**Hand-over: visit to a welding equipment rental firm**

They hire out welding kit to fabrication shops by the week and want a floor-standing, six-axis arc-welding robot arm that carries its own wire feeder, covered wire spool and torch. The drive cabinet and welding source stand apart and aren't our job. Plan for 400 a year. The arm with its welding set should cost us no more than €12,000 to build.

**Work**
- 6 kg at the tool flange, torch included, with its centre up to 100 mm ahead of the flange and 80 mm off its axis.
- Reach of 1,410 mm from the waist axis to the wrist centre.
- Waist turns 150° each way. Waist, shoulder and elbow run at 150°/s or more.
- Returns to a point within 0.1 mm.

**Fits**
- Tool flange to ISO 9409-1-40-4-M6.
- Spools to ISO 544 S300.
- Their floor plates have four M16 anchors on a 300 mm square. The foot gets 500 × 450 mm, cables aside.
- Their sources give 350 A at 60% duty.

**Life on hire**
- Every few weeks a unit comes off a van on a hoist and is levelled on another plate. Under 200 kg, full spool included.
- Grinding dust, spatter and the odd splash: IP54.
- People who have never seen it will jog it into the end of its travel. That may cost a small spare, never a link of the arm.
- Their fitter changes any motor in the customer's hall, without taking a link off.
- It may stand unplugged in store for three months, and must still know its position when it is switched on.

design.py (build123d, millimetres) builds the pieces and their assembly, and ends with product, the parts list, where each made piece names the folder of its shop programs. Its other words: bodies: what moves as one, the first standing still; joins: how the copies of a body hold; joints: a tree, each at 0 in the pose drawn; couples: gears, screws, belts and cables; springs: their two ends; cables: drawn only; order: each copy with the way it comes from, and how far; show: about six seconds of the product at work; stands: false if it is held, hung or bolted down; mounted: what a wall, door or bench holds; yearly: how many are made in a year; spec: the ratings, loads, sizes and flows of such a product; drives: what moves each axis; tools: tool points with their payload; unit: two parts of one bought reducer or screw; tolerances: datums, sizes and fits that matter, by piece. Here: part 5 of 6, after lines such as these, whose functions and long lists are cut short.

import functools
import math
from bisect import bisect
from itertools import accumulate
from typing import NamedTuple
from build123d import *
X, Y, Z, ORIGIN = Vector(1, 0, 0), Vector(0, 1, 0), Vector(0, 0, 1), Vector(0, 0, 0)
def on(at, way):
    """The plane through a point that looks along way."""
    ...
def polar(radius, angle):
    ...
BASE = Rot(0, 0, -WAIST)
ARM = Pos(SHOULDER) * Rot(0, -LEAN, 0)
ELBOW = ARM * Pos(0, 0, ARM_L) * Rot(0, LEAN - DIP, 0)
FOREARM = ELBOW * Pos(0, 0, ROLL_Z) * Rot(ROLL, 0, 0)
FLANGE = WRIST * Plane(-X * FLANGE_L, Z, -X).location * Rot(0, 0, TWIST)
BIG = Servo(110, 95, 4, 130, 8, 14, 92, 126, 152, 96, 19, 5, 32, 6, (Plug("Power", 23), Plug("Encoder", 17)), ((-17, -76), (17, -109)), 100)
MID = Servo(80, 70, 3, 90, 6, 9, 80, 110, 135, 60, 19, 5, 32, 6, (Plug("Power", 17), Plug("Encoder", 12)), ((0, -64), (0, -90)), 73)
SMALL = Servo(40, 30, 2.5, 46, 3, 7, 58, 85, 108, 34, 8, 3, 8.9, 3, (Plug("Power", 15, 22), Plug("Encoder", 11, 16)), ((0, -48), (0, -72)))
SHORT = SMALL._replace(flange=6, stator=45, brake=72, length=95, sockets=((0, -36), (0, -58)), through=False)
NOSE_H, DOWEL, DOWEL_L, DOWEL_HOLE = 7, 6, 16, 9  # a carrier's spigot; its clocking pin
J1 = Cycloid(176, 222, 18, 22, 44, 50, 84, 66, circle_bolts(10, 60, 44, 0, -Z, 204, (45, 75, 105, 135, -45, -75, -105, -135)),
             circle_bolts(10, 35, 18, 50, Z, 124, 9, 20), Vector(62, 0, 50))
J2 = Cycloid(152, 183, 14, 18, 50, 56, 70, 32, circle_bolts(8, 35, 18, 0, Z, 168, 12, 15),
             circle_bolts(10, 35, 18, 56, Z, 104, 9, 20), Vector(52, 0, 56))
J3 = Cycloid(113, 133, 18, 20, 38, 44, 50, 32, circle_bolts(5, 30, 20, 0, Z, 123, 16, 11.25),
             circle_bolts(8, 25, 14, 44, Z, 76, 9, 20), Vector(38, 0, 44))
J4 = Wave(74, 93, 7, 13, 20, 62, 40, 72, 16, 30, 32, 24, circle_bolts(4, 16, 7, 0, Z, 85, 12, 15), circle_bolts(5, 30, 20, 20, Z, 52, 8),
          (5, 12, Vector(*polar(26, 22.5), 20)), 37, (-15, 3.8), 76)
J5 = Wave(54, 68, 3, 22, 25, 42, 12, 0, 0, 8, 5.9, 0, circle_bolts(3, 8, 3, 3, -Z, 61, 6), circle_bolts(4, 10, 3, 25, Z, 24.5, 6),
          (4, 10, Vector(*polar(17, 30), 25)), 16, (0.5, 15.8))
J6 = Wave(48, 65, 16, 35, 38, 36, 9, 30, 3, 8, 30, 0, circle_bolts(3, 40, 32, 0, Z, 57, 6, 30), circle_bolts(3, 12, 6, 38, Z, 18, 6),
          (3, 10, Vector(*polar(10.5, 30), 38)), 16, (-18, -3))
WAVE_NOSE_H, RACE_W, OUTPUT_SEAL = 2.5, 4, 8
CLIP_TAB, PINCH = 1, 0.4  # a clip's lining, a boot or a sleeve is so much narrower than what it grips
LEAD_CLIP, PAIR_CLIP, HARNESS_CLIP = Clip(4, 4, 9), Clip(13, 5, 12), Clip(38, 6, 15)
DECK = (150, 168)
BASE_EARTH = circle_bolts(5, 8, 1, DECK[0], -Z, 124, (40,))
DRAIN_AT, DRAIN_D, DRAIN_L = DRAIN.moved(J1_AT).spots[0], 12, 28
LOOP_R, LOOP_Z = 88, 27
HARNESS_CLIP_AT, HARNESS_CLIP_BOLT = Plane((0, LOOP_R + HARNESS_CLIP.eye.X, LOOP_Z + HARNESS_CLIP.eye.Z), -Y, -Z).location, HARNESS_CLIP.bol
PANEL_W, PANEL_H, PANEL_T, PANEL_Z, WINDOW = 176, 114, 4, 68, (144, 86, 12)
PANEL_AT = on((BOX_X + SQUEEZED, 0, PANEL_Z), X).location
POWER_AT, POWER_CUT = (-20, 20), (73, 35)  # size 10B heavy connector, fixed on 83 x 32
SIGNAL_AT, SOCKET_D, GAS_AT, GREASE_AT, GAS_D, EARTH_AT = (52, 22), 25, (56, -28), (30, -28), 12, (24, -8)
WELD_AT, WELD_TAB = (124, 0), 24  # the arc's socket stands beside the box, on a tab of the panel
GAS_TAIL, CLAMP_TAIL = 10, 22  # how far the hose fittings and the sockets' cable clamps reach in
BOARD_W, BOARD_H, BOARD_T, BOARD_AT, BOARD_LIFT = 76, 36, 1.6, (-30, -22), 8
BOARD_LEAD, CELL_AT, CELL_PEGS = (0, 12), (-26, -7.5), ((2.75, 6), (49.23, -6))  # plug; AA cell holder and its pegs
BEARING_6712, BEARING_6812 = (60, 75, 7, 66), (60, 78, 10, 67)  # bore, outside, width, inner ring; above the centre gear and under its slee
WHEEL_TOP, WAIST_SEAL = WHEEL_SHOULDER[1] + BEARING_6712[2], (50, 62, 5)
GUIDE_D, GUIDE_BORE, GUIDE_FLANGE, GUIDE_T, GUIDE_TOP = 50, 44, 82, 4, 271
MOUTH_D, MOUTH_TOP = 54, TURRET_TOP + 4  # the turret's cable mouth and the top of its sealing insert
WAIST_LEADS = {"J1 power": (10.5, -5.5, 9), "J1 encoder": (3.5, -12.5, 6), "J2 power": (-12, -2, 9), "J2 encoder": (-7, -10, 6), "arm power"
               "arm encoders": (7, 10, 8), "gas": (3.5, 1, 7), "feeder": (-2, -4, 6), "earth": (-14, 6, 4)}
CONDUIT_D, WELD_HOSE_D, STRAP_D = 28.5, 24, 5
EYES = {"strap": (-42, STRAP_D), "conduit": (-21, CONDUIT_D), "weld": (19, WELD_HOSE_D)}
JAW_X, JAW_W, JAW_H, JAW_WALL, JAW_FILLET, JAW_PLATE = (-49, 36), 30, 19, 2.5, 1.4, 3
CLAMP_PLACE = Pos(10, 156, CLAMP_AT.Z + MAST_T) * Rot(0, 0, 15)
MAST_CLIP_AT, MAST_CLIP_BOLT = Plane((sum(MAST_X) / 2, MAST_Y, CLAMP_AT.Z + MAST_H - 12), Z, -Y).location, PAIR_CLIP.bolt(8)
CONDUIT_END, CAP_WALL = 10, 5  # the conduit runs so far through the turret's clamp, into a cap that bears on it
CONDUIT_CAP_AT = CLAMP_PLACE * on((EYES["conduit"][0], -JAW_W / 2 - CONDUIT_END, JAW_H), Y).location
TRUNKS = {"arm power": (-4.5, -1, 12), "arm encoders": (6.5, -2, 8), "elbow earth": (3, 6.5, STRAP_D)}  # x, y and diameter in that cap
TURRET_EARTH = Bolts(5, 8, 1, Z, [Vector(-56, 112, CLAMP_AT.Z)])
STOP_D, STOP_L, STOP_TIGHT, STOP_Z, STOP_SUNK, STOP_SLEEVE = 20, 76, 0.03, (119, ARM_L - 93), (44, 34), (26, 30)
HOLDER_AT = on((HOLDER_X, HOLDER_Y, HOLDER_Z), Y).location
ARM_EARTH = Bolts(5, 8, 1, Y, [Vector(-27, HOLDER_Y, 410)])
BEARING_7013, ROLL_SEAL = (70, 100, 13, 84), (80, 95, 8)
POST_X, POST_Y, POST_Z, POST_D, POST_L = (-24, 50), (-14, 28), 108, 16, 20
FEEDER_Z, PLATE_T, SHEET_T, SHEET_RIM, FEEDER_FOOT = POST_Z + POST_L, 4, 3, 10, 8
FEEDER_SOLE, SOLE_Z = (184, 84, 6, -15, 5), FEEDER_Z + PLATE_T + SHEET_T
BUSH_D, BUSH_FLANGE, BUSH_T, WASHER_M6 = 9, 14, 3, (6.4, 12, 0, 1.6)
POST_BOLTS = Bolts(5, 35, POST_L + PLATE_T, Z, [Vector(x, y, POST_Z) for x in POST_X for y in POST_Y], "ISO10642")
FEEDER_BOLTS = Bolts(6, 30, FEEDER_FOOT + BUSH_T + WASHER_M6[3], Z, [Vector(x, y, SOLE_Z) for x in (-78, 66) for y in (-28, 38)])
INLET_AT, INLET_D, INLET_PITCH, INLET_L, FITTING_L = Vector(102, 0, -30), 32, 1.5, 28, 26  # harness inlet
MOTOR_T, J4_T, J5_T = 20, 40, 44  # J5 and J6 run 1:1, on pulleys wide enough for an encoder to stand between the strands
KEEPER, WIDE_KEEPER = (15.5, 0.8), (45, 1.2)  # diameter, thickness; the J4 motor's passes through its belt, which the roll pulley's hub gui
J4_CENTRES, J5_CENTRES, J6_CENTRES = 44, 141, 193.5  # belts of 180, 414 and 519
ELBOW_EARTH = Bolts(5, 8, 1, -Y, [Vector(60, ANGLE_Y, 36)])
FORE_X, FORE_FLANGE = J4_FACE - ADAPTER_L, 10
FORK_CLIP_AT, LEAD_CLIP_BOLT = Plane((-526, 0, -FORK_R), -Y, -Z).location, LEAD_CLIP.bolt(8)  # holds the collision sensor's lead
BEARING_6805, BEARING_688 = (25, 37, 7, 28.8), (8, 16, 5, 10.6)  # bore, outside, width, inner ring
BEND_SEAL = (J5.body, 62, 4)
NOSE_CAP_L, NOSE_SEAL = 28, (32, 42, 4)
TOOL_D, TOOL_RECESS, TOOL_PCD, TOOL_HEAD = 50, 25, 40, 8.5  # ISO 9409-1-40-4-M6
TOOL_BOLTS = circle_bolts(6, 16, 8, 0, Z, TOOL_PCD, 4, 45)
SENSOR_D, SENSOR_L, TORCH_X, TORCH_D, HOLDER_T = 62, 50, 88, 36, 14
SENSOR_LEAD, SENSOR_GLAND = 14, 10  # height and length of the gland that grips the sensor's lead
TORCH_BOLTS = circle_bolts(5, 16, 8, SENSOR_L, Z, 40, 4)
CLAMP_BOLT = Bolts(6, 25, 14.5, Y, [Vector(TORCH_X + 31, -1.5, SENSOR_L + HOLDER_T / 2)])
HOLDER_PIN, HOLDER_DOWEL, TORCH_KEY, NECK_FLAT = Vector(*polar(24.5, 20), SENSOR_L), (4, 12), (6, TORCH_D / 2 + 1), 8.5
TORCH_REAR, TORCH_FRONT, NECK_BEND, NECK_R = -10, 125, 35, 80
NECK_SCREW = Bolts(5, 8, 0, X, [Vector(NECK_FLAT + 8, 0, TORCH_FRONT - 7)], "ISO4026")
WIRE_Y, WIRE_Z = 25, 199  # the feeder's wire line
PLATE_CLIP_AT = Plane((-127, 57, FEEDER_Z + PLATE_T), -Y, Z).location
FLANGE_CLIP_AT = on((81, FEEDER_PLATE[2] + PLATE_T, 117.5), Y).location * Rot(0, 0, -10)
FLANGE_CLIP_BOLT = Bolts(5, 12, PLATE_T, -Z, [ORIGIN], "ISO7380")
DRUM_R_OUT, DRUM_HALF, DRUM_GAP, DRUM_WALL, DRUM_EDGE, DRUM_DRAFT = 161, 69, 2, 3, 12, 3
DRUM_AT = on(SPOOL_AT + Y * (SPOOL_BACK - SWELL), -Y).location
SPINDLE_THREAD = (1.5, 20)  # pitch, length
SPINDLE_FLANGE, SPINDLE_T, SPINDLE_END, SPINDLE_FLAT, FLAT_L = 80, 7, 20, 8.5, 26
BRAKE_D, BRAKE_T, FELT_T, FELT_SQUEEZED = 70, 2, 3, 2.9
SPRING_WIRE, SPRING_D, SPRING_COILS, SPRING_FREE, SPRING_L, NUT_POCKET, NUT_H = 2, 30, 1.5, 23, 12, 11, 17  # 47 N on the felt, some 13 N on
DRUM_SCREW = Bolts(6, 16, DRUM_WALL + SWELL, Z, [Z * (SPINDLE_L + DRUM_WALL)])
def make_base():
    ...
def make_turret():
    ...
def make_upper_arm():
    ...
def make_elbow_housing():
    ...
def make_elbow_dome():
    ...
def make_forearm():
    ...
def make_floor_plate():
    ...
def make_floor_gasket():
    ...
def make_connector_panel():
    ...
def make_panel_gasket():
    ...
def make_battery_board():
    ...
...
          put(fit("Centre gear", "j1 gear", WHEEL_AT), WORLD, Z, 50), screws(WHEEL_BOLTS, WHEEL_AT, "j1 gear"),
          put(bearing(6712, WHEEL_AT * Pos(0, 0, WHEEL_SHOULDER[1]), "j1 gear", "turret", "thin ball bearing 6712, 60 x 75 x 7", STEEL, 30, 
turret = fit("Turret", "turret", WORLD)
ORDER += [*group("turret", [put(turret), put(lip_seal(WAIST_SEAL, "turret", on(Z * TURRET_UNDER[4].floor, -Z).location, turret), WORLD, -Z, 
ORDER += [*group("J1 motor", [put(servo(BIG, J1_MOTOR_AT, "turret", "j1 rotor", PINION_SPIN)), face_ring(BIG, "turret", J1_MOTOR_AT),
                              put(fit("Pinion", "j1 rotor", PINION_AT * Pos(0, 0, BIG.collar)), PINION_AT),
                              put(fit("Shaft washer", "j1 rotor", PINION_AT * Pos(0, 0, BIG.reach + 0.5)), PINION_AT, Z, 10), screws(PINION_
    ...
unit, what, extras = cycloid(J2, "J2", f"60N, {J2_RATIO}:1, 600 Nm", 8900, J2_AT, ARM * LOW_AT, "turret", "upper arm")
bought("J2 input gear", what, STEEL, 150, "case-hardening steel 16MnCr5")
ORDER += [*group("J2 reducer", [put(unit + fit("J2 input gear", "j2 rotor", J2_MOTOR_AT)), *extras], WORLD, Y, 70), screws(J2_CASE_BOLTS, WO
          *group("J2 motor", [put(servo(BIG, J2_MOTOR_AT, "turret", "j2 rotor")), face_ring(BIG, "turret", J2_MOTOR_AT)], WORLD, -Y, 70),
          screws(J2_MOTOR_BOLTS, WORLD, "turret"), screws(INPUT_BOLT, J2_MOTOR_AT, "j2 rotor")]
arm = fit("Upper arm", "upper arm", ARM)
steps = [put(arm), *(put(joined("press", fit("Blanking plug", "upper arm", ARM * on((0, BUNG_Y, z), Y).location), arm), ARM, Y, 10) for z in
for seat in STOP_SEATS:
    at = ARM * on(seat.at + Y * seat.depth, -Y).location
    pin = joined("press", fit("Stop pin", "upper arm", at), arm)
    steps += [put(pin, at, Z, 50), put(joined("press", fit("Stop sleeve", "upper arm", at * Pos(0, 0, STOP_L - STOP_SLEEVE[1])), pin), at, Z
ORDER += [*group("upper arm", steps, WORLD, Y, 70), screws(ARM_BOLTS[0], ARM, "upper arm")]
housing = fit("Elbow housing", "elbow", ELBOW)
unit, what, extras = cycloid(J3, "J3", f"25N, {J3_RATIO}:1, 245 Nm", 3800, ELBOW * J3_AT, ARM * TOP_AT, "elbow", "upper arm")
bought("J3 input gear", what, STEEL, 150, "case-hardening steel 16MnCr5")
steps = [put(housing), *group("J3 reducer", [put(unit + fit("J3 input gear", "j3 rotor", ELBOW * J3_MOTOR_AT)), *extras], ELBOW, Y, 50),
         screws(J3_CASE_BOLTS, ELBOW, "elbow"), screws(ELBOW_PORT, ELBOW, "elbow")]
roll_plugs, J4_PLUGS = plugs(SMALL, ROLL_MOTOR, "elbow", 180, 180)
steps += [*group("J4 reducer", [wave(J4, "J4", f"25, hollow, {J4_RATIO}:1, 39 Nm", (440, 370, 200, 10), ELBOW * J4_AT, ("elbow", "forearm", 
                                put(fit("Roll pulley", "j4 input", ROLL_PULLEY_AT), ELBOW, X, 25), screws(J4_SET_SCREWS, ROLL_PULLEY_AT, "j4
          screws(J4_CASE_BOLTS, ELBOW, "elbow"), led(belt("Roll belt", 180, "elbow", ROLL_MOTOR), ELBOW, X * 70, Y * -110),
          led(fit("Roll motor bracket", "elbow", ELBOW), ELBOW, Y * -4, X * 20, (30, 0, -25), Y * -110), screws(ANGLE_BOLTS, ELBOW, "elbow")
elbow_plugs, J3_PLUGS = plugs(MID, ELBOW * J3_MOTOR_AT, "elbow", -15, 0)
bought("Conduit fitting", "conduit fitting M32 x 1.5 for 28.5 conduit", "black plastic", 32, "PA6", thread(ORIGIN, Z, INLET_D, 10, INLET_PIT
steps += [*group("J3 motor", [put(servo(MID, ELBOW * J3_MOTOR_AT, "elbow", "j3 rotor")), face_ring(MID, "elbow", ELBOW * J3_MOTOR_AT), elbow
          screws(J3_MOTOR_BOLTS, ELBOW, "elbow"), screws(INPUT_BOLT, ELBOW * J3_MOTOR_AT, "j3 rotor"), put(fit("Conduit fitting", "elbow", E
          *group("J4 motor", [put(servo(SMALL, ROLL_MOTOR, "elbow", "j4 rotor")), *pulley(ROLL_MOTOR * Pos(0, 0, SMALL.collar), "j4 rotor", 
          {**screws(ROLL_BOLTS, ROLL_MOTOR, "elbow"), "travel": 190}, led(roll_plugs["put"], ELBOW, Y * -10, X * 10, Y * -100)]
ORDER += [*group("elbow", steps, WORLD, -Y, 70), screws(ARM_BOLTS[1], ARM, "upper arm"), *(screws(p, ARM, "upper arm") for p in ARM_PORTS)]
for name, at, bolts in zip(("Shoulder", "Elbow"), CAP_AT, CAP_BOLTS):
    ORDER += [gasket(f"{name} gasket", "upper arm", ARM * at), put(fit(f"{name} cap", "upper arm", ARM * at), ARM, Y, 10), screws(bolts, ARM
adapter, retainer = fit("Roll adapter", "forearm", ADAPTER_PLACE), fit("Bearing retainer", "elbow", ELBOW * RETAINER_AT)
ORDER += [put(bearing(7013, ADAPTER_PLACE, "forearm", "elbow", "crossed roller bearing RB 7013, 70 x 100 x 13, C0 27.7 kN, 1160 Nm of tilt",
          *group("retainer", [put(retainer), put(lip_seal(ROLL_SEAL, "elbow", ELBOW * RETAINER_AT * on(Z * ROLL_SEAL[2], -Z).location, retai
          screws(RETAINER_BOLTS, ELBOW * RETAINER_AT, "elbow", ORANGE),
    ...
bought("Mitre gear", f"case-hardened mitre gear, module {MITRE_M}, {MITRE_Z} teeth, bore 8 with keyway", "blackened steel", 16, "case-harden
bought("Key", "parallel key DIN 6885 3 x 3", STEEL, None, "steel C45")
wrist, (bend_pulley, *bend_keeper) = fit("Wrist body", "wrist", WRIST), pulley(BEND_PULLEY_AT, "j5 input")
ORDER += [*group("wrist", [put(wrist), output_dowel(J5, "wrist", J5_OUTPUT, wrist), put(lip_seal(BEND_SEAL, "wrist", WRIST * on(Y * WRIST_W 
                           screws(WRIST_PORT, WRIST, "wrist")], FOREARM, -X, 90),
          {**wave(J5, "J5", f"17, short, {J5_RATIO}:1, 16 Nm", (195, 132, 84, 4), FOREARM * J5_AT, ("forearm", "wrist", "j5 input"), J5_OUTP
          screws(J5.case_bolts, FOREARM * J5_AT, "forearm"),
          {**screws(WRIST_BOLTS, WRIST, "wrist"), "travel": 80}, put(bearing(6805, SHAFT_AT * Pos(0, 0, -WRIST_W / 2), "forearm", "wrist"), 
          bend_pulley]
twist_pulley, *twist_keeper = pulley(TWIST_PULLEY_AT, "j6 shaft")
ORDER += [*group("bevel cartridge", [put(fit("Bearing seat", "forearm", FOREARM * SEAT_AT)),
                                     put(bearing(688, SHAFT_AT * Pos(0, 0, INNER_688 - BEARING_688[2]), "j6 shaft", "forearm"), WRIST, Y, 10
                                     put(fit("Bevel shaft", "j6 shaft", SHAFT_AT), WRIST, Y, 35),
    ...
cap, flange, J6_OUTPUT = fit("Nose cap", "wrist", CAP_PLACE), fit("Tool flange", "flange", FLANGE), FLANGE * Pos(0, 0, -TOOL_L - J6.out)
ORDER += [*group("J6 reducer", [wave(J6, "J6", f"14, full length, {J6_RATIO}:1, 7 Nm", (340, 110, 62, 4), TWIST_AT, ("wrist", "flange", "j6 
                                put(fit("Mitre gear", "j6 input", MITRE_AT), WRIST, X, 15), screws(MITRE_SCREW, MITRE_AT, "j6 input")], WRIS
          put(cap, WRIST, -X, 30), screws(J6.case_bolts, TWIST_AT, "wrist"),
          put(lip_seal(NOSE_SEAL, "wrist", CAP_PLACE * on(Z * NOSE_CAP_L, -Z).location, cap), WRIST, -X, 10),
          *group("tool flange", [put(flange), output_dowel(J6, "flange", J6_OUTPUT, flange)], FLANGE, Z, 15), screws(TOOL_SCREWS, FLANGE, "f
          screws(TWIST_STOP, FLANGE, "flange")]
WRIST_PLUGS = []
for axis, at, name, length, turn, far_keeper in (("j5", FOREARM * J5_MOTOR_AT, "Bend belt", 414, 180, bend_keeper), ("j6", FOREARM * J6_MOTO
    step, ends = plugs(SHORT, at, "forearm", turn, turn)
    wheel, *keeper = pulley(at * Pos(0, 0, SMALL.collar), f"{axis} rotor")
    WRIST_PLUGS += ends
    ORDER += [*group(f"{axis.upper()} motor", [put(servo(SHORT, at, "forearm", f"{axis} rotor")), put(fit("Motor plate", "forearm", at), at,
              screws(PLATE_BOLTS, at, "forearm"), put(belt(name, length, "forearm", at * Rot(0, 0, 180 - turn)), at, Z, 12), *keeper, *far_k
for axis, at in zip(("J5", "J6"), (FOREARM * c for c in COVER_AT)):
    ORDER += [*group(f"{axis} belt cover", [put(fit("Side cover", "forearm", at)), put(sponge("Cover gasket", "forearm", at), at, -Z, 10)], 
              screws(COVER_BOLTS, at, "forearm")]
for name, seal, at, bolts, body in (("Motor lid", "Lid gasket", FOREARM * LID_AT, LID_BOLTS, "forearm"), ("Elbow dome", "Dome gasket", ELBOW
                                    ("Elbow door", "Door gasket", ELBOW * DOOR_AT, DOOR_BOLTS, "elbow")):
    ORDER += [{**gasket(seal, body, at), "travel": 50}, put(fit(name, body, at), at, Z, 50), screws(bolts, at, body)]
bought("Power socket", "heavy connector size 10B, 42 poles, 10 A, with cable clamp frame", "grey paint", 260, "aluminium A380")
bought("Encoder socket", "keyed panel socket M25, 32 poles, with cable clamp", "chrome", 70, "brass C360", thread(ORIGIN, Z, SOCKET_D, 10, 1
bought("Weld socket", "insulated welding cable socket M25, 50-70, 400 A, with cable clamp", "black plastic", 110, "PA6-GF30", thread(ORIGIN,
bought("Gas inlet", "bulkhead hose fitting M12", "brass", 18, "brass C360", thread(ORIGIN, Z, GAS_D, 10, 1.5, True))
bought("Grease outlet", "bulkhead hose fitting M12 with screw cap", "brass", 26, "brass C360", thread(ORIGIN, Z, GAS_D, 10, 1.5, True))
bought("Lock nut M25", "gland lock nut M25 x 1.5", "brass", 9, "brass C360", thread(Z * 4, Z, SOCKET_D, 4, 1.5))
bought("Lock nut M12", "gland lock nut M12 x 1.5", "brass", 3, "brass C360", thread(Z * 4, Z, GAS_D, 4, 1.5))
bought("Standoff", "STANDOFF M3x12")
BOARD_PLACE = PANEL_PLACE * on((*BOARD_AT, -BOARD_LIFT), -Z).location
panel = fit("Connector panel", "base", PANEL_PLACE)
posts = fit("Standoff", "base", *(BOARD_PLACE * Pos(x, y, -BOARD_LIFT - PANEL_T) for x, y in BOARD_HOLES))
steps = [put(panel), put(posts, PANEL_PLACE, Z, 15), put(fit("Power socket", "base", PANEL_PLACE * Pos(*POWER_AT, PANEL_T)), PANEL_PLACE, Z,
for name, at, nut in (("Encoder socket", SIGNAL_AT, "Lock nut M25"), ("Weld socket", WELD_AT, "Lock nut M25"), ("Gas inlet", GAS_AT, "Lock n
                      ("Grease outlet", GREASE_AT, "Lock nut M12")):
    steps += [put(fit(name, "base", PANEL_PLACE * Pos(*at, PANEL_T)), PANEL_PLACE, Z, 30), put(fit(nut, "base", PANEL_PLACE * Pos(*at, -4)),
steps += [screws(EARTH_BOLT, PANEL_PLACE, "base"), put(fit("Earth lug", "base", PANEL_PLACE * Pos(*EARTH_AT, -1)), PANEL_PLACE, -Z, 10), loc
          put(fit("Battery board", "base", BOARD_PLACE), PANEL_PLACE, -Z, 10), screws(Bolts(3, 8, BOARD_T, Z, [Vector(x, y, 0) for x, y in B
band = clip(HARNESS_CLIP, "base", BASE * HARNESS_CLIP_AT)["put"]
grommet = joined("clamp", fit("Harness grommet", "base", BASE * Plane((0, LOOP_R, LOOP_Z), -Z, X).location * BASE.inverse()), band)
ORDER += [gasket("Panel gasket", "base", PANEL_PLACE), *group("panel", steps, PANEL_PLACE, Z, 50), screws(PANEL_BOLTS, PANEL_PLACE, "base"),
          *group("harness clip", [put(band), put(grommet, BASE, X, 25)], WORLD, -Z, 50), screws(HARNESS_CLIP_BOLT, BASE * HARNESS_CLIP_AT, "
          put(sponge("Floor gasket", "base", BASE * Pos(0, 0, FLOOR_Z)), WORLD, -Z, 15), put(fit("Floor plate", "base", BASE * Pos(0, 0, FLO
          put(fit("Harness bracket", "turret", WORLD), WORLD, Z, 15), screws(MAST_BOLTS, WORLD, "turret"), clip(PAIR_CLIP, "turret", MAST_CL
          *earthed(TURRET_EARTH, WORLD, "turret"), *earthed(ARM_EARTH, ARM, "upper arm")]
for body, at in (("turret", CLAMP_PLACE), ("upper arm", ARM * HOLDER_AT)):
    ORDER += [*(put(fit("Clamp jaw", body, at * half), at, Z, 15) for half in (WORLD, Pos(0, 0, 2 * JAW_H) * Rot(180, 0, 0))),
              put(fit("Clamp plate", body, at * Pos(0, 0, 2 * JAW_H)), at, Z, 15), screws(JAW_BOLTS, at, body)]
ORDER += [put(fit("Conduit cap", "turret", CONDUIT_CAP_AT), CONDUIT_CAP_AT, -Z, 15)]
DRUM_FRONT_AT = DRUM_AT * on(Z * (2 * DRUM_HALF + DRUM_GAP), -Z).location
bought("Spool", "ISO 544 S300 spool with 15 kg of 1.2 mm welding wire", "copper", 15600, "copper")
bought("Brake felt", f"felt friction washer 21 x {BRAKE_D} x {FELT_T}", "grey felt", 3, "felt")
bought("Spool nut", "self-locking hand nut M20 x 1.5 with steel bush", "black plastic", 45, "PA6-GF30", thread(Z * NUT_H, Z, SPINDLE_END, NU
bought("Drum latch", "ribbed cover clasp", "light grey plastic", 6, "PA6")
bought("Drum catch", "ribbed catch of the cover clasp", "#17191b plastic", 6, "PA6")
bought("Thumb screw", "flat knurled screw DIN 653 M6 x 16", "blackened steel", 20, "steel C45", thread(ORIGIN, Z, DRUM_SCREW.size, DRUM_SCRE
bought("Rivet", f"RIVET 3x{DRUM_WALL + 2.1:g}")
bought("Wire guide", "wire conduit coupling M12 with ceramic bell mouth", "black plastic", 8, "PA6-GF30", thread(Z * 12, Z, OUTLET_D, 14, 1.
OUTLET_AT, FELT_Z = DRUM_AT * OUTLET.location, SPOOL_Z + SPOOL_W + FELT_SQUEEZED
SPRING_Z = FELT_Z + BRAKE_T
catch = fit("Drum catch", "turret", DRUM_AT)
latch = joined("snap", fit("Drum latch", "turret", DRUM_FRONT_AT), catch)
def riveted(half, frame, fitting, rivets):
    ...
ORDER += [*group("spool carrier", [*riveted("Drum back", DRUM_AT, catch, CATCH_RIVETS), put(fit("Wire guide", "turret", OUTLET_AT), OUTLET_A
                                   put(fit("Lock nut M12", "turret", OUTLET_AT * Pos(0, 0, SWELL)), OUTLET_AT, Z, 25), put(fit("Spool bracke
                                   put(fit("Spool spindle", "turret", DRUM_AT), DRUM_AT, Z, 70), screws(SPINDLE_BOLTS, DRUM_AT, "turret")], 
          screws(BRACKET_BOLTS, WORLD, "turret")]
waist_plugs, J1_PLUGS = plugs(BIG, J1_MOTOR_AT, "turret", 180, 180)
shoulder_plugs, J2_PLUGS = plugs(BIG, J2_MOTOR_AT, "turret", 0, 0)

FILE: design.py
ORDER += [{**waist_plugs, "travel": 14}, shoulder_plugs, put(fit("Spool", "spool", DRUM_AT * Pos(0, 0, SPOOL_Z)), DRUM_AT, Z, 130),
          *(put(fit(name, body, DRUM_AT * Pos(0, 0, z)), DRUM_AT, Z, 30) for name, body, z in (
              ("Brake felt", "spool brake", FELT_Z - FELT_T), ("Brake washer", "spool brake", FELT_Z), ("Brake spring", "turret", SPRING_Z), ("Spool nut", "turret", SPRING_Z + SPRING_L - NUT_POCKET))),
          *group("drum front", riveted("Drum front", DRUM_FRONT_AT, latch, LATCH_RIVETS), DRUM_AT, Z, 75),
          put(fit("Thumb screw", "turret", DRUM_AT * Pos(DRUM_SCREW.heads[0])), DRUM_AT, Z, 18)]

# ---- wire feeder on the elbow; sensor, holder and torch on the flange
TORCH_AT = FLANGE * Pos(TORCH_X, 0, 0)
what = "four-roll robot wire feeder 24 V 80 W"
bought("Wire feeder", what, "#33373a paint", 3600, "aluminium A380", thread((-108, WIRE_Y, WIRE_Z), -X, 16, 12, 1.5) + taps(VALVE_BOLTS.moved(Pos(VALVE_AT)), GUARD_SCREW))
bought("Roll guard", what, "clear", 22, "PC")
bought("Guard screw", "plastic knurled screw DIN 653 M6 x 16", "black plastic", 3, "PA6", thread(ORIGIN, Z, GUARD_SCREW.size, GUARD_SCREW.length, GUARD_SCREW.pitch, True))
bought("Feeder post", f"steel spacer 5.3 x {POST_D} x {POST_L}", "blackened steel", 28, "free-cutting steel 11SMnPb30")
bought("Insulator", f"flanged insulating bush for M6, {BUSH_D} x {BUSH_FLANGE}, 600 V", "black plastic", 1, "phenolic laminate")
bought("Washer M6", "ISO7089 M6", ZINC)
bought("Lug boot", "insulating boot for a 70 mm2 welding lug", "#5a2a2a plastic", 12, "rubber EPDM")
bought("Gas valve", "solenoid gas valve 24 V 6 W, with foot", "#6a4a44 paint", 110, "brass C360")
what = "Euro central socket with insulating housing"
bought("Feeder socket", what, "brass", 190, "brass C360", thread(Z * 156, Z, 32, 12, 2, True) + thread(Z * 108, Z, 16, 10, 1.5, True))
bought("Socket shroud", what, "light grey plastic", 9, "PA6-GF30")
bought("Torch plug", "Euro central plug with kink guard", "#3c3c42 plastic", 330, "PA6", thread(Z * 156, Z, 32, 12, 2))
bought("Pigtail plug", "keyed 2-pole angle plug, 60 V", "#6f7032 plastic", 5, "PA6")
bought("Collision sensor", "torch collision sensor, 24 V break contact, ISO 9409-1-40-4-M6", "dark grey paint", 620, "aluminium 6061-T6", taps(TORCH_BOLTS))
bought("Torch body", "keyed air-cooled robot torch body 350 A", "black plastic", 520, "PA6-GF30", thread(NECK_SCREW.spots[0] + X, X, NECK_SCREW.size, NECK_SCREW.length + 1, NECK_SCREW.pitch))
bought("Swan neck", "keyed torch neck 35 degrees with gas nozzle and contact tip", "copper", 430, "copper")
holder = fit("Torch holder", "flange", FLANGE)
feeder, SOCKET_AT = fit("Wire feeder", "elbow", ELBOW), ELBOW * WIRE_LINE.location
torch_plug = fit("Torch plug", "elbow", SOCKET_AT)
ORDER += [put(fit("Feeder post", "elbow", *(ELBOW * Pos(p) for p in POST_BOLTS.spots)), ELBOW, Z, 10),
          *group("feeder plate", [put(fit("Feeder plate", "elbow", ELBOW)), clip(LEAD_CLIP, "elbow", ELBOW * PLATE_CLIP_AT), screws(LEAD_CLIP_BOLT, ELBOW * PLATE_CLIP_AT, "elbow")], ELBOW, Z, 25),
          screws(POST_BOLTS, ELBOW, "elbow"), put(fit("Insulating sheet", "elbow", ELBOW * Pos(0, 0, SOLE_Z - SHEET_T)), ELBOW, Z, 10), put(feeder, ELBOW, Z, 10),
          *(put(fit(name, "elbow", *(ELBOW * Pos(p + Z * z) for p in FEEDER_BOLTS.spots)), ELBOW, Z, 160) for name, z in (("Insulator", 0), ("Washer M6", FEEDER_FOOT + BUSH_T))),
          {**screws(FEEDER_BOLTS, ELBOW, "elbow"), "travel": 160},
          *(led(lock_nuts(6, "elbow", ELBOW, [(p.X, p.Y, FEEDER_Z)])["put"], ELBOW, Z * -12, X * 2 * p.X) for p in FEEDER_BOLTS.spots),
          put(fit("Gas valve", "elbow", ELBOW * Pos(VALVE_AT)), ELBOW, Z, 120), {**screws(VALVE_BOLTS, ELBOW * Pos(VALVE_AT), "elbow"), "travel": 120},
          put(fit("Roll guard", "elbow", ELBOW), ELBOW, Y, 35), put(fit("Guard screw", "elbow", ELBOW * on(GUARD_SCREW.heads[0], Y).location), ELBOW, Y, 20),
          put(joined("press", fit("Lug boot", "elbow", ELBOW * on(LUG_AT, X).location), feeder), ELBOW, X, 50),
          put(fit("Feeder socket", "elbow", SOCKET_AT) + fit("Socket shroud", "elbow", SOCKET_AT), ELBOW, -X, 40), put(torch_plug, ELBOW, -X, 40),
          put(joined("press", fit("Pigtail plug", "elbow", ELBOW * PIGTAIL_AT), torch_plug), ELBOW * PIGTAIL_AT, Z, 12),
          clip(PAIR_CLIP, "elbow", ELBOW * FLANGE_CLIP_AT), screws(FLANGE_CLIP_BOLT, ELBOW * FLANGE_CLIP_AT, "elbow"),
          led(lock_nuts(5, "elbow", ELBOW * FLANGE_CLIP_AT * Rot(180, 0, 0), [Z * -CLIP_TAB])["put"], ELBOW, Y * 20, X * 40),
          clip(LEAD_CLIP, "forearm", FOREARM * FORK_CLIP_AT), screws(LEAD_CLIP_BOLT, FOREARM * FORK_CLIP_AT, "forearm")]
sensor = fit("Collision sensor", "flange", FLANGE)
ORDER += [*group("sensor", [put(sensor), put(joined("press", dowel(DOWEL, DOWEL_L, "flange", FLANGE * Pos(TOOL_PCD / 2, 0, 0)), sensor), FLANGE, -Z, 12),
                           put(joined("press", dowel(*HOLDER_DOWEL, "flange", FLANGE * Pos(HOLDER_PIN)), sensor), FLANGE, Z, 12)], FLANGE, Z, 15),
          screws(TOOL_BOLTS, FLANGE, "flange"), put(holder, FLANGE, Z, 10), screws(TORCH_BOLTS, FLANGE, "flange"),
          put(joined("clamp", fit("Torch body", "flange", TORCH_AT), holder), FLANGE, -Z, 80), screws(CLAMP_BOLT, FLANGE, "flange"),
          put(fit("Swan neck", "flange", TORCH_AT * Pos(0, 0, TORCH_FRONT)), FLANGE, Z, 20), screws(NECK_SCREW, TORCH_AT, "flange")]
PIECES["Spool spindle"]["threads"] = thread(Z * SPINDLE_TOP, Z, SPINDLE_END, *SPINDLE_THREAD[::-1], True)


# ================================================================ cables
FRAMES = {"base": BASE, "turret": WORLD, "upper arm": ARM, "elbow": ELBOW, "forearm": FOREARM, "flange": FLANGE}
EARTH = "#8fb52a plastic"
WELD_BEND = 80
BIGHT_Z = {225: 100, 180: 90, 135: 76, 90: 58, 45: 37}  # the harness's height so many degrees before the base's clip
WIRE_LOOP_AT, WIRE_LOOP_R = Vector(495, -150, 470), 165
COIL_R, COIL_PITCH = 17, 4.5
TIE_D, TIE_AT = 2, Vector(121, -30, 1)  # where a tie joins gas hose and control cable


def via(body, *points, way=None):
    """Stations of a cable in a link's frame; way fixes its direction there."""
    return [(body, point(FRAMES[body], p), way and toward(FRAMES[body], way)) for p in points]


def bent(body, centre, u, v, radius, *angles):
    """Stations on an arc, at angles from u toward v."""
    return [via(body, Vector(centre) + (u * c + v * s) * radius, way=v * c - u * s)[0] for c, s in (polar(1, a) for a in angles)]


def coiled(start, side, turns):
    """Turns of the sensor's spring cord beside the forearm, with the bends that lead in and out; the first turn sets off toward side."""
    start, end = Vector(start), Vector(start) - X * COIL_PITCH * turns
    helix = [(body, p, way - toward(FOREARM, X) * COIL_PITCH / (math.tau * COIL_R)) for k in range(8 * turns + 1)
             for body, p, way in bent("forearm", start - Vector(COIL_PITCH * k / 8, 0, COIL_R), Z, side, COIL_R, 45 * k)]
    return [*bent("forearm", start + X * COIL_R, -side, -X, COIL_R, 0, 45), *helix, *bent("forearm", end - X * COIL_R, X, side, COIL_R, 45, 90)]


def into(plug):
    body, place, outlet = plug
    return [(body, point(place, outlet), toward(place, -X))]


def cable(d, *runs, finish="black rubber"):
    stations = [s for run in runs for s in run]
    legs = [b[1] - a[1] for a, b in zip(stations, stations[1:])]
    ways = [way or a / a.length ** 2 + b / b.length ** 2 for (_, _, way), a, b in zip(stations, legs[:1] + legs, legs + legs[-1:])]
    return {"d": d, "finish": finish, "through": [[body, list(p), list(way.normalized())] for (body, p, _), way in zip(stations, ways)]}


def terminal(at, dx=0, dy=0):
    """The back of a socket in the connector panel."""
    return point(PANEL_AT, (at[0] + dx, at[1] + dy, PANEL_T - (GAS_TAIL if at in (GAS_AT, GREASE_AT) else CLAMP_TAIL)))


def abreast(offset, *stations):
    """The same stations for one cable of a bundle, which lies offset.Y to the right of its middle and offset.X above it."""
    sides = [way.cross(Z).normalized() for _, _, way in stations]
    return [(body, p + side * offset.Y + side.cross(way).normalized() * offset.X, way) for (body, p, way), side in zip(stations, sides)]


def clipped(body, c, at, way=Y, off=ORIGIN):
    """Through a P-clip."""
    return via(body, *(point(at, c.eye + off + way * s * c.width / 2) for s in (-1, 1)), way=toward(at, way))


def risen(name, start, *runs, dip=(), **more):
    """A cable from the panel in a wide bight, on which the panel comes out, to the base's clip; then round the floor, up the waist tube and through the sealing insert."""
    x, y, d = WAIST_LEADS[name]
    below, r = point(BASE.inverse(), (x, y, DECK[0])), LOOP_R / 2 + 2
    bight = [(body, p, way - Z / 5) for angle, z in BIGHT_Z.items() for body, p, way in bent("base", Z * z, Y, X, LOOP_R, -angle)]
    loop = [*bight, *clipped("base", HARNESS_CLIP, HARNESS_CLIP_AT, -Y), *bent("base", Z * LOOP_Z, Y, X, LOOP_R, 45, 90, 135, 180),
            *bent("base", (-r, -LOOP_R / 2, LOOP_Z), -Y, -X, LOOP_R / 2, 0, 30, 60, 90, 120, 150)]
    return cable(d, via("base", start, way=-X), via("base", *dip), abreast(-below, *loop), bent("base", (-r, below.Y, LOOP_Z + r), -Z, X, r + below.X, 0, 45, 90), via("base", below, way=Z),
                 via("turret", (x, y, GUIDE_TOP), (x, y, MOUTH_TOP), way=Z), *runs, **more)


def capped(name):
    """Through the cap on the conduit's lower end."""
    return via("turret", *(point(CONDUIT_CAP_AT, (*TRUNKS[name][:2], z)) for z in (-CAP_WALL, 0)), way=toward(CONDUIT_CAP_AT, Z))

def eye(body, name):
    """Through a harness clamp."""
    at, way = (CLAMP_PLACE, Y) if body == "turret" else (HOLDER_AT, -Y)
    return via(body, *(point(at, Vector(EYES[name][0], 0, JAW_H) + way * s * JAW_W / 2) for s in (-1, 1)), way=toward(at, way))


def tie(station, d, tail):
    """A cable tie round so thick a bundle, with its tail."""
    body, centre, way = station[0], Vector(station[1]), Vector(station[2])
    out = way.cross(tail).cross(way).normalized()
    band = [(body, centre + (out.cross(way) * c + out * s) * (d + TIE_D) / 2, out * c - out.cross(way) * s) for c, s in (polar(1, a) for a in range(0, 361, 45))]
    return cable(TIE_D, band, [(body, band[-1][1] + out * tail.length, out)], finish="black plastic")


def inlet(y, z):
    """From the conduit's end through the elbow's fitting."""
    return via("elbow", *(INLET_AT + Vector(x, y, z) for x in (FITTING_L, -10)), way=-X)


def wrist_lead(d, y, z, plug, *last):
    """Under the J3 motor, through the roll tube, where it twists with J4, and along the forearm."""
    return cable(d, inlet(y, z - 5), via("elbow", (46, y, z - 48)), bent("elbow", (-20, y, -28), -Z, -X, 28 - z, 0, 45, 90), bent("elbow", (-70, y, -2), X, Z, 22 + z, 0, 45, 90),
                 via("forearm", (FORE_X - 8, z, -y), way=-X), via("forearm", (-400, 2 * z, -2 * y), *last), into(plug))


# Rails. The controller's cabinet, with the drives, brake relays and two-channel stop circuit, and the 350 A welding supply plug into the base's panel.
#   310 V drive outputs, Power socket (10 A a pole): J1 and J2 15 A peak on two poles a phase and 1.5 mm2, J3 9 A on 0.75 mm2, J4 to J6 3 A on 0.34 mm2, each with its earth core.
#   Each drive limits its motor's current and heating. Cores are thin-wall ETFE, 1.6 across for J3 and 1.2 for J4 to J6, in cable made for twisting, 360 degrees a metre either way;
#   J1 asks 255 of it, over the 650 mm or more between the base's clip and the waist's insert.
#   24 V, 2.4 A, from the brake relays: one pair to each brake in its motor's power cable; the stop circuit cuts the drives and drops the brakes.
#   5 V, 0.9 A, and serial data, Encoder socket: one cable to each encoder. The battery board holds all six at 3.6 V, 0.6 mA, fused at 100 mA, while the cabinet is off.
#   24 V, 4 A, Encoder socket: the control cable to feeder motor and gas valve, and on to the torch's touch sense and the collision sensor, which breaks the stop circuit.
#   Arc current, 350 A at 60% duty on 70 mm2, Weld socket: alone and outside the waist to the feeder's lug, and through the torch hose; it returns through the work.
#   Feeder, wire and torch are live with it. Sheet and bushes part the feeder from its earthed plate; guard, boot and shroud cover its rolls, lug and socket;
#   the spool's spindle and the torch's body are plastic.
#   Earth: from the Power socket to the panel's stud and the base's screw, by a lead to the turret, by 6 mm2 straps to the upper arm and, in the conduit, to the elbow,
#   and by each motor's earth core to its link.
# welding current: in a loop on the floor that follows J1 either way round, up the arm, and on to the feeder's lug
WELD_CABLE = cable(WELD_HOSE_D, bent("base", terminal(WELD_AT) + Y * WELD_BEND, -Y, -X, WELD_BEND, 0, 30, 60, 90, 120, 150), via("base", (280, 310, 46), (410, 326, 16), (535, 278, 16), (544, 148, 43), (400, 74, 182)),
                   via("turret", (264, 133, 263), (172, 71, 296), (82, 82, 301)), eye("turret", "weld"),
                   via("turret", (3, 231, 281), (-22, 252, 257), (-63, 258, 232), (-142, 237, 235), (-186, 212, 295), (-172, 204, 397), (-128, 216, 485)),
                   via("upper arm", (36, 213, 178)), eye("upper arm", "weld"), via("upper arm", (75, 171, 454), (116, 135, 465), (180, 100, 451)),
                   via("elbow", (248, 98, -107), (364, 99, -9), (303, 59, 114), (228, 25, 144)), via("elbow", LUG_AT + X * BOOT_L, LUG_AT, way=-X))
CABLES = [
    # J1 and J2 motors: power and brake, encoder
    risen("J1 power", terminal(POWER_AT, 22, 3), via("turret", (-6, -27, 334), (4, -66, 353)), into(J1_PLUGS[0])),
    risen("J1 encoder", terminal(SIGNAL_AT, 6, 2), via("turret", (8, -40, 352), (32, -74, 387)), into(J1_PLUGS[1])),
    risen("J2 power", terminal(POWER_AT, 0, 3), via("turret", (-14, -27, 325), (-42, -68, 338)), into(J2_PLUGS[0])),
    risen("J2 encoder", terminal(SIGNAL_AT, -5, 4), via("turret", (-6, -42, 318), (-16, -92, 334)), into(J2_PLUGS[1])),
    # J3 to J6: two trunks through the cap into the harness conduit, bore 23; its loops follow J2 and J3 to both ends at three diameters' radius or more
    risen("arm power", terminal(POWER_AT, -20, 2), bent("turret", (-4.5, 49.5, MOUTH_TOP), -Y, Z, 40, 30, 60, 90, 120), capped("arm power")),
    risen("arm encoders", terminal(SIGNAL_AT, -4, -5), via("turret", (12, 41, 322), (11, 92, 311)), capped("arm encoders"), dip=[(140, -7, 87)]),
    cable(CONDUIT_D, via("turret", CONDUIT_CAP_AT.position, way=toward(CONDUIT_CAP_AT, Z)), eye("turret", "conduit"), via("turret", (-52, 246, 297), (-81, 310, 326), (-85, 358, 393), (-71, 360, 474)),
          via("upper arm", (71, 323, 114), (53, 273, 179), (14, 233, 246)), eye("upper arm", "conduit"), via("elbow", (-3, 261, -62), (64, 330, 12), (170, 338, 32), (246, 272, 8), (258, 177, -19), (240, 72, -25)),
          via("elbow", INLET_AT + X * FITTING_L, way=-X)),
    cable(7, inlet(8, 3), via("elbow", (72, 13, -20), (62, 21, -4)), bent("elbow", (60, 2.4, 17), Y, Z, 23, 0, 33, 66, 99, 132), into(J3_PLUGS[0])),
    cable(5, inlet(-9, -2), bent("elbow", (92, -9, -15), -Z, -X, 17, 30, 60, 90), via("elbow", (81, -9, 24), (76, -25, 45), (60, -48, 39)), into(J3_PLUGS[1])),
    cable(6, inlet(0, 8), via("elbow", (69, -2, -10), (67, -19, 35), (68, -31, 55), (29, -32, 92)), bent("elbow", (-3, -27, 75), Z, -X, 19, 0, 30, 60), into(J4_PLUGS[0])),
    cable(5, inlet(-6, 4), via("elbow", (59, -2, -9), (51, -15, 20), (52, -23, 46), (45, -27, 73)), bent("elbow", (18, -27, 72), Z, -X, 16, 0, 30, 60), into(J4_PLUGS[1])),
    wrist_lead(6, 3.2, 3, WRIST_PLUGS[0], (-510, 6, 12), (-552, 7, 27)),
    wrist_lead(5, 2.7, -2.7, WRIST_PLUGS[1], (-510, -13, 12), (-552, -17, 27)),
    wrist_lead(6, -3.2, 3, WRIST_PLUGS[2], (-505, -2, 21)),
    wrist_lead(5, -2.7, -2.7, WRIST_PLUGS[3], (-470, -6, 22), (-505, 9, 20), (-530, 16, 25)),
    # earth straps, battery lead and the J1 grease outlet's hose; those that leave the panel have slack for it to come out
    cable(2.4, via("base", point(PANEL_AT, (EARTH_AT[0], EARTH_AT[1] + 5, -0.5)), way=Z - 2 * X), via("base", (210, 20, 73)), via("base", terminal(POWER_AT, 12, -4), way=X), finish=EARTH),
    cable(2.4, via("base", point(PANEL_AT, (EARTH_AT[0] + 5, EARTH_AT[1], -0.5)), way=Y - 2 * X), via("base", (190, 66, 66), (120, 70, 52), (50, 50, 60), (84, 40, 116)),
          via("base", BASE_EARTH.spots[0] + Vector(5, 0, -0.5), way=Z - 2 * X), finish=EARTH),
    risen("earth", terminal(POWER_AT, -9, 6), via("turret", (-14, 26, 318), (-31, 64, 314), (-60, 85, 293)), via("turret", TURRET_EARTH.spots[0] + Vector(-3, -4, 0.5), way=X + 2 * Y - Z), finish=EARTH),
    cable(STRAP_D, via("turret", TURRET_EARTH.spots[0] + Vector(5, 0, 0.5), way=3 * X - 3 * Y + 2 * Z), via("turret", (-31, 110, 292)), eye("turret", "strap"), via("turret", (-72, 246, 318), (-98, 308, 385), (-110, 310, 480)),
          via("upper arm", (27, 259, 136), (10, 204, 210)), eye("upper arm", "strap"), via("upper arm", ARM_EARTH.spots[0] + Vector(0, 0.5, -5), way=2 * Z - Y), finish=EARTH),
    cable(STRAP_D, via("turret", TURRET_EARTH.spots[0] + Vector(2, -4.5, 0.5), way=X - 3 * Y + 2 * Z), via("turret", (-45, 81, 301), (-1, 71, 307)), capped("elbow earth"), finish=EARTH),
    cable(STRAP_D, inlet(8.8, -4), via("elbow", (60, 19, -29), (53, 30, -3)), via("elbow", ELBOW_EARTH.spots[0] + Vector(0, -0.5, -5), way=Y + 2 * Z), finish=EARTH),
    cable(4, via("base", point(BASE.inverse() * BOARD_PLACE, (*BOARD_LEAD, BOARD_T + 6)), way=-X), via("base", (196, -14, 40), (182, 30, 62)), via("base", terminal(SIGNAL_AT, 1, -9), way=X)),
    cable(6, via("base", DRAIN_AT - Z * DRAIN_L, way=-Z), via("base", (36, 46, 90), (55, -30, 58), (130, -60, 48), (170, 10, 24)), via("base", terminal(GREASE_AT), way=X)),
    WELD_CABLE,
    # gas hose and feeder control cable: free between two clips, with a bight for J2 and J3 outside the arm's sweep; the valve's lead and its hose to the feeder's socket
    risen("gas", terminal(GAS_AT), via("turret", (2, 27, 352), (28, 72, 392)), clipped("turret", PAIR_CLIP, MAST_CLIP_AT, -Y, Z * 3), via("turret", (222, 89, 407), (249, 108, 359), (211, 130, 313), (90, 126, 344), (42, 114, 425), (34, 116, 477)),
          via("elbow", TIE_AT + Y * 3, way=Z), via("elbow", (115, -28, 58)), clipped("elbow", PAIR_CLIP, FLANGE_CLIP_AT, -Y, Z * 3), via("elbow", (90, -25, 146), (82, -18, 155)),
          via("elbow", VALVE_AT + Vector(VALVE_NIPPLE, 0, 18), way=-X), dip=[(130, 2, 43)]),
    risen("feeder", terminal(SIGNAL_AT, 4, -4), via("turret", (-5, 26, 357), (23, 79, 395)), clipped("turret", PAIR_CLIP, MAST_CLIP_AT, -Y, Z * -3.5), via("turret", (213, 103, 404), (243, 121, 363), (209, 145, 314), (83, 124, 338), (53, 107, 403), (20, 110, 478)),
          via("elbow", TIE_AT - Y * 3.5, way=Z), via("elbow", (113, -37, 61)), clipped("elbow", PAIR_CLIP, FLANGE_CLIP_AT, -Y, Z * -3.5), via("elbow", (59, -35, 163)),
          via("elbow", FEEDER_MOTOR + Vector(47, -33, -18), way=-X)),
    cable(3, via("elbow", VALVE_AT + Z * 46, way=Z), via("elbow", (30, -25, 204)), via("elbow", FEEDER_MOTOR + Vector(44, -38, -7), way=-Z)),
    cable(6, via("elbow", VALVE_AT + Vector(0, 18, 14), way=Y), via("elbow", (18, 41, 157), (-60, 56, 156), (-106, 48, 151)), via("elbow", WIRE_LINE.from_local_coords((0, 14, GAS_NIPPLE)), way=Z)),
    # PTFE-lined wire conduit, in a wide loop from the drum, torch hose and touch-sense lead
    cable(8, via("turret", point(OUTLET_AT, Z * 22), way=toward(OUTLET_AT, Z)), bent("turret", WIRE_LOOP_AT, -Z, X, WIRE_LOOP_R, -30, 0, 45, 90, 135, 180), via("turret", (188, -91, 636), (38, -46, 716)),
          via("elbow", (196, -20, -173), (237, -27, -14), (222, -23, 94), (162, 1, 171)), via("elbow", (56, WIRE_Y, WIRE_Z), way=-X)),
    cable(38, via("elbow", (-255, WIRE_Y, WIRE_Z), way=-X), via("elbow", (-351, 23, 194), (-451, 28, 206), (-568, -20, 236), (-673, -70, 248), (-766, -96, 210), (-823, -95, 127), (-841, -39, 34)),
          via("flange", (TORCH_X, 0, TORCH_REAR), way=Z)),
    cable(4, via("elbow", point(PIGTAIL_AT, (0, -PIGTAIL_L, 6)), way=toward(PIGTAIL_AT, -Y)), via("elbow", (-240, 10, 150), (-212, 10, 135), (-164, 6, 137)), via("elbow", (-108, 5, 150), way=X)),
    # the collision sensor's spring cord, clipped on each side of J4: one coil gives J4 its length, the other J5 and J6
    cable(LEAD_CLIP.d, via("elbow", (-56, 12, 149), way=Y), via("elbow", (-67, 42, 150), (-94, 51, 144)), clipped("elbow", LEAD_CLIP, PLATE_CLIP_AT, -Y), via("elbow", (-191, 50, 125), (-269, 54, 92), (-351, 60, 52)),
          coiled((-425, 4, -56), -Y, 5), clipped("forearm", LEAD_CLIP, FORK_CLIP_AT), coiled((-566, 4, -46), Y, 11),
          via("forearm", (-672, 21, -78)), via("flange", (-SENSOR_D / 2 - SENSOR_GLAND, 0, SENSOR_LEAD), way=X)),
    # cable ties
    *(tie(station, WELD_HOSE_D, Z * -50) for station in [s for s in WELD_CABLE["through"] if s[0] == "upper arm"][-2:]), tie(*via("elbow", TIE_AT, way=Z), PAIR_CLIP.d, X * 26),
]


def placed(name, piece):
    return [place * piece for place in PLACES[name]]


if __name__ == "__main__":
    assembly = Compound(children=[
        *placed("Base", make_base()),  # Base
        *placed("Tube gasket", make_tube_gasket()),  # Tube gasket
        *placed("Waist tube", make_waist_tube()),  # Waist tube
        *placed("Centre gear", make_centre_gear()),  # Centre gear
        *placed("Turret", make_turret()),  # Turret
        *placed("Pinion", make_pinion()),  # Pinion
        *placed("Stop dog", make_stop_dog()),  # Stop dog
        *placed("Upper arm", make_upper_arm()),  # Upper arm
        *placed("Elbow housing", make_elbow_housing()),  # Elbow housing
        *placed("Roll motor bracket", make_roll_motor_bracket()),  # Roll motor bracket
        *placed("Motor pulley", make_motor_pulley()),  # Motor pulley
        *placed("Pulley keeper", make_keeper(KEEPER)),  # Pulley keeper
        *placed("Roll pulley", make_roll_pulley()),  # Roll pulley
        *placed("Shoulder cap", make_shoulder_cap()),  # Shoulder cap
        *placed("Elbow cap", make_elbow_cap()),  # Elbow cap
        *placed("Shoulder gasket", make_cap_gasket(0)),  # Shoulder gasket
        *placed("Elbow gasket", make_cap_gasket(1)),  # Elbow gasket
        *placed("Roll adapter", make_roll_adapter()),  # Roll adapter
        *placed("Roll tube", make_roll_tube()),  # Roll tube
        *placed("Forearm", make_forearm()),  # Forearm
        *placed("Wrist body", make_wrist_body()),  # Wrist body
        *placed("Bend pulley", make_bend_pulley()),  # Bend pulley
        *placed("Wide keeper", make_keeper(WIDE_KEEPER)),  # Wide keeper
        *placed("Bearing seat", make_bearing_seat()),  # Bearing seat
        *placed("Bevel shaft", make_bevel_shaft()),  # Bevel shaft
        *placed("Bearing spacer", make_bearing_spacer()),  # Bearing spacer
        *placed("Nose cap", make_nose_cap()),  # Nose cap
        *placed("Tool flange", make_tool_flange()),  # Tool flange
        *placed("Motor plate", make_motor_plate()),  # Motor plate
        *placed("Cover gasket", make_cover_gasket()),  # Cover gasket
        *placed("Side cover", make_side_cover()),  # Side cover
        *placed("Lid gasket", make_lid_gasket()),  # Lid gasket
        *placed("Motor lid", make_motor_lid()),  # Motor lid
        *placed("Dome gasket", make_dome_gasket()),  # Dome gasket
        *placed("Elbow dome", make_elbow_dome()),  # Elbow dome
        *placed("Connector panel", make_connector_panel()),  # Connector panel
        *placed("Battery board", make_battery_board()),  # Battery board
        *placed("Panel gasket", make_panel_gasket()),  # Panel gasket
        *placed("Drum back", make_drum_back()),  # Drum back
        *placed("Drum front", make_drum_front()),  # Drum front
        *placed("Spool bracket", make_spool_bracket()),  # Spool bracket
        *placed("Spool spindle", make_spool_spindle()),  # Spool spindle
        *placed("Brake washer", make_brake_washer()),  # Brake washer
        *placed("Brake spring", make_brake_spring()),  # Brake spring
        *placed("Torch holder", make_torch_holder()),  # Torch holder
        *placed("Feeder plate", make_feeder_plate()),  # Feeder plate
        *placed("Insulating sheet", make_insulating_sheet()),  # Insulating sheet
        *placed("Bearing retainer", make_bearing_retainer()),  # Bearing retainer
        *placed("Elbow door", make_elbow_door()),  # Elbow door
        *placed("Door gasket", make_door_gasket()),  # Door gasket
        *placed("Stop pin", make_stop_pin()),  # Stop pin
        *placed("Bend stop pin", make_bend_stop_pin()),  # Bend stop pin
        *placed("Floor plate", make_floor_plate()),  # Floor plate
        *placed("Floor gasket", make_floor_gasket()),  # Floor gasket
        *placed("Harness bracket", make_harness_bracket()),  # Harness bracket
        *placed("Clamp jaw", make_clamp_jaw()),  # Clamp jaw
        *placed("Clamp plate", make_clamp_plate()),  # Clamp plate
        *placed("J1 case", make_cycloid_case(J1)),  # J1 case
        *placed("J1 carrier", make_carrier(J1)),  # J1 carrier
        *placed("J1 main bearing", make_main_bearing(J1)),  # J1 main bearing
        *placed("J1 disc", make_cycloid_disc(J1)),  # J1 disc
        *placed("J1 output seal", make_lip_seal(J1.carrier, J1.body - 10, OUTPUT_SEAL)),  # J1 output seal
        *placed("J1 input sleeve", make_input_sleeve()),  # J1 input sleeve
        *placed("J1 sleeve bearing", sleeve(*BEARING_6812[:2], 0, BEARING_6812[2])),  # J1 sleeve bearing
        *placed("Bearing 6712 inner", make_bearing_ring(BEARING_6712, True, 2)),  # Bearing 6712 inner
        *placed("Bearing 6712 outer", make_bearing_ring(BEARING_6712, False, 2)),  # Bearing 6712 outer
        *placed("Edge bushing", make_edge_bushing()),  # Edge bushing
        *placed("Drain fitting", make_drain_fitting()),  # Drain fitting
        *placed("Earth lug", sleeve(5.3, 10, 0, 1)),  # Earth lug
        *placed("Lip seal 50", make_lip_seal(*WAIST_SEAL)),  # Lip seal 50
        *placed("Large stator", make_stator(BIG)),  # Large stator
        *placed("Large rotor", make_rotor(BIG)),  # Large rotor
        *placed("Large winding", make_winding(BIG)),  # Large winding
        *placed("Large brake", make_brake(BIG)),  # Large brake
        *placed("Large encoder", make_encoder(BIG)),  # Large encoder
        *placed("Shaft washer", sleeve(6.6, 24, 0, 2)),  # Shaft washer
        *placed("Buffer", make_buffer()),  # Buffer
        *placed("Cable insert", make_cable_insert()),  # Cable insert
        *placed("Harness grommet", make_harness_grommet()),  # Harness grommet
        *placed("J2 case", make_cycloid_case(J2)),  # J2 case
        *placed("J2 carrier", make_carrier(J2)),  # J2 carrier
        *placed("J2 main bearing", make_main_bearing(J2)),  # J2 main bearing
        *placed("J2 disc", make_cycloid_disc(J2)),  # J2 disc
        *placed("J2 output seal", make_lip_seal(J2.carrier, J2.body - 10, OUTPUT_SEAL)),  # J2 output seal
        *placed("J2 input gear", make_input_gear()),  # J2 input gear
        *placed("Blanking plug", make_blanking_plug()),  # Blanking plug
        *placed("Stop sleeve", sleeve(STOP_D - PINCH, STOP_SLEEVE[0], 0, STOP_SLEEVE[1])),  # Stop sleeve
        *placed("J3 case", make_cycloid_case(J3)),  # J3 case
        *placed("J3 carrier", make_carrier(J3)),  # J3 carrier
        *placed("J3 main bearing", make_main_bearing(J3)),  # J3 main bearing
        *placed("J3 disc", make_cycloid_disc(J3)),  # J3 disc
        *placed("J3 output seal", make_lip_seal(J3.carrier, J3.body - 10, OUTPUT_SEAL)),  # J3 output seal
        *placed("J3 input gear", make_input_gear()),  # J3 input gear
        *placed("Power plug flat", make_plug(SMALL.plugs[0])),  # Power plug flat
        *placed("Encoder plug flat", make_plug(SMALL.plugs[1])),  # Encoder plug flat
        *placed("Roll stator", make_stator(SMALL)),  # Roll stator
        *placed("Roll rotor", make_rotor(SMALL)),  # Roll rotor
        *placed("Roll winding", make_winding(SMALL)),  # Roll winding
        *placed("Roll brake", make_brake(SMALL)),  # Roll brake
        *placed("Roll encoder", make_encoder(SMALL)),  # Roll encoder
        *placed("J4 circular spline", make_wave_case(J4)),  # J4 circular spline
        *placed("J4 flexspline", make_wave_output(J4)),  # J4 flexspline

        *placed("J4 wave generator", make_wave_input(J4)),  # J4 wave generator
        *placed("J4 input bearing", make_input_bearing(J4)),  # J4 input bearing
        *placed("Roll belt", make_belt(MOTOR_T, J4_T, J4_CENTRES)),  # Roll belt
        *placed("Power plug M17", make_plug(MID.plugs[0])),  # Power plug M17
        *placed("Encoder plug M12", make_plug(MID.plugs[1])),  # Encoder plug M12
        *placed("Medium stator", make_stator(MID)),  # Medium stator
        *placed("Medium rotor", make_rotor(MID)),  # Medium rotor
        *placed("Medium winding", make_winding(MID)),  # Medium winding
        *placed("Medium brake", make_brake(MID)),  # Medium brake
        *placed("Medium encoder", make_encoder(MID)),  # Medium encoder
        *placed("Conduit fitting", make_gland(INLET_D, 25, FITTING_L)),  # Conduit fitting
        *placed("Bearing 7013 inner", make_bearing_ring(BEARING_7013, True, 3)),  # Bearing 7013 inner
        *placed("Bearing 7013 outer", make_bearing_ring(BEARING_7013, False, 3)),  # Bearing 7013 outer
        *placed("Lip seal 80", make_lip_seal(*ROLL_SEAL)),  # Lip seal 80
        *placed("Lip seal 54", make_lip_seal(*BEND_SEAL)),  # Lip seal 54
        *placed("J5 circular spline", make_wave_case(J5)),  # J5 circular spline
        *placed("J5 flexspline", make_wave_output(J5)),  # J5 flexspline
        *placed("J5 wave generator", make_wave_input(J5)),  # J5 wave generator
        *placed("J5 input bearing", make_input_bearing(J5)),  # J5 input bearing
        *placed("Bearing 6805 inner", make_bearing_ring(BEARING_6805, True)),  # Bearing 6805 inner
        *placed("Bearing 6805 outer", make_bearing_ring(BEARING_6805, False)),  # Bearing 6805 outer
        *placed("Bearing 688 inner", make_bearing_ring(BEARING_688, True)),  # Bearing 688 inner
        *placed("Bearing 688 outer", make_bearing_ring(BEARING_688, False)),  # Bearing 688 outer
        *placed("Key", make_key()),  # Key
        *placed("Mitre gear", make_mitre_gear()),  # Mitre gear
        *placed("J6 circular spline", make_wave_case(J6)),  # J6 circular spline
        *placed("J6 flexspline", make_wave_output(J6)),  # J6 flexspline
        *placed("J6 wave generator", make_wave_input(J6)),  # J6 wave generator
        *placed("J6 input bearing", make_input_bearing(J6)),  # J6 input bearing
        *placed("Lip seal 32", make_lip_seal(*NOSE_SEAL)),  # Lip seal 32
        *placed("Wrist stator", make_stator(SHORT)),  # Wrist stator
        *placed("Wrist rotor", make_rotor(SHORT)),  # Wrist rotor
        *placed("Wrist winding", make_winding(SHORT)),  # Wrist winding
        *placed("Wrist brake", make_brake(SHORT)),  # Wrist brake
        *placed("Wrist encoder", make_encoder(SHORT)),  # Wrist encoder
        *placed("Bend belt", make_belt(J5_T, J5_T, J5_CENTRES)),  # Bend belt
        *placed("Twist belt", make_belt(J5_T, J5_T, J6_CENTRES)),  # Twist belt
        *placed("Standoff", sleeve(3, 4.2, 0, BOARD_LIFT + PANEL_T)),  # Standoff
        *placed("Power socket", make_power_socket()),  # Power socket
        *placed("Encoder socket", make_panel_socket(SOCKET_D)),  # Encoder socket
        *placed("Lock nut M25", make_nut(SOCKET_D, 30, 4)),  # Lock nut M25
        *placed("Weld socket", make_panel_socket(SOCKET_D)),  # Weld socket
        *placed("Gas inlet", make_gland(GAS_D, 5, 20)),  # Gas inlet
        *placed("Grease outlet", make_grease_outlet()),  # Grease outlet
        *placed("Lock nut M12", make_nut(GAS_D, 15, 4)),  # Lock nut M12
        *placed("Conduit cap", make_conduit_cap()),  # Conduit cap
        *placed("Cable clip 4", make_clip(LEAD_CLIP)),  # Cable clip 4
        *placed("Cable clip 13", make_clip(PAIR_CLIP)),  # Cable clip 13
        *placed("Cable clip 38", make_clip(HARNESS_CLIP)),  # Cable clip 38
        *placed("Wire guide", make_wire_guide()),  # Wire guide
        *placed("Power plug M23", make_plug(BIG.plugs[0])),  # Power plug M23
        *placed("Encoder plug M17", make_plug(BIG.plugs[1])),  # Encoder plug M17
        *placed("Spool", make_spool()),  # Spool
        *placed("Brake felt", sleeve(21, BRAKE_D, 0, FELT_T)),  # Brake felt
        *placed("Spool nut", make_spool_nut()),  # Spool nut
        *placed("Drum latch", make_drum_latch()),  # Drum latch
        *placed("Drum catch", make_drum_catch()),  # Drum catch
        *placed("Thumb screw", make_thumb_screw()),  # Thumb screw
        *placed("Rivet", make_rivet(DRUM_WALL + 2.1)),  # Rivet
        *placed("Insulator", make_insulator()),  # Insulator
        *placed("Wire feeder", make_wire_feeder()),  # Wire feeder
        *placed("Roll guard", make_roll_guard()),  # Roll guard
        *placed("Guard screw", make_thumb_screw()),  # Guard screw
        *placed("Feeder post", sleeve(5.3, POST_D, 0, POST_L)),  # Feeder post
        *placed("Washer M6", sleeve(*WASHER_M6)),  # Washer M6
        *placed("Lug boot", make_lug_boot()),  # Lug boot
        *placed("Socket shroud", make_socket_shroud()),  # Socket shroud
        *placed("Gas valve", make_gas_valve()),  # Gas valve
        *placed("Feeder socket", make_feeder_socket()),  # Feeder socket
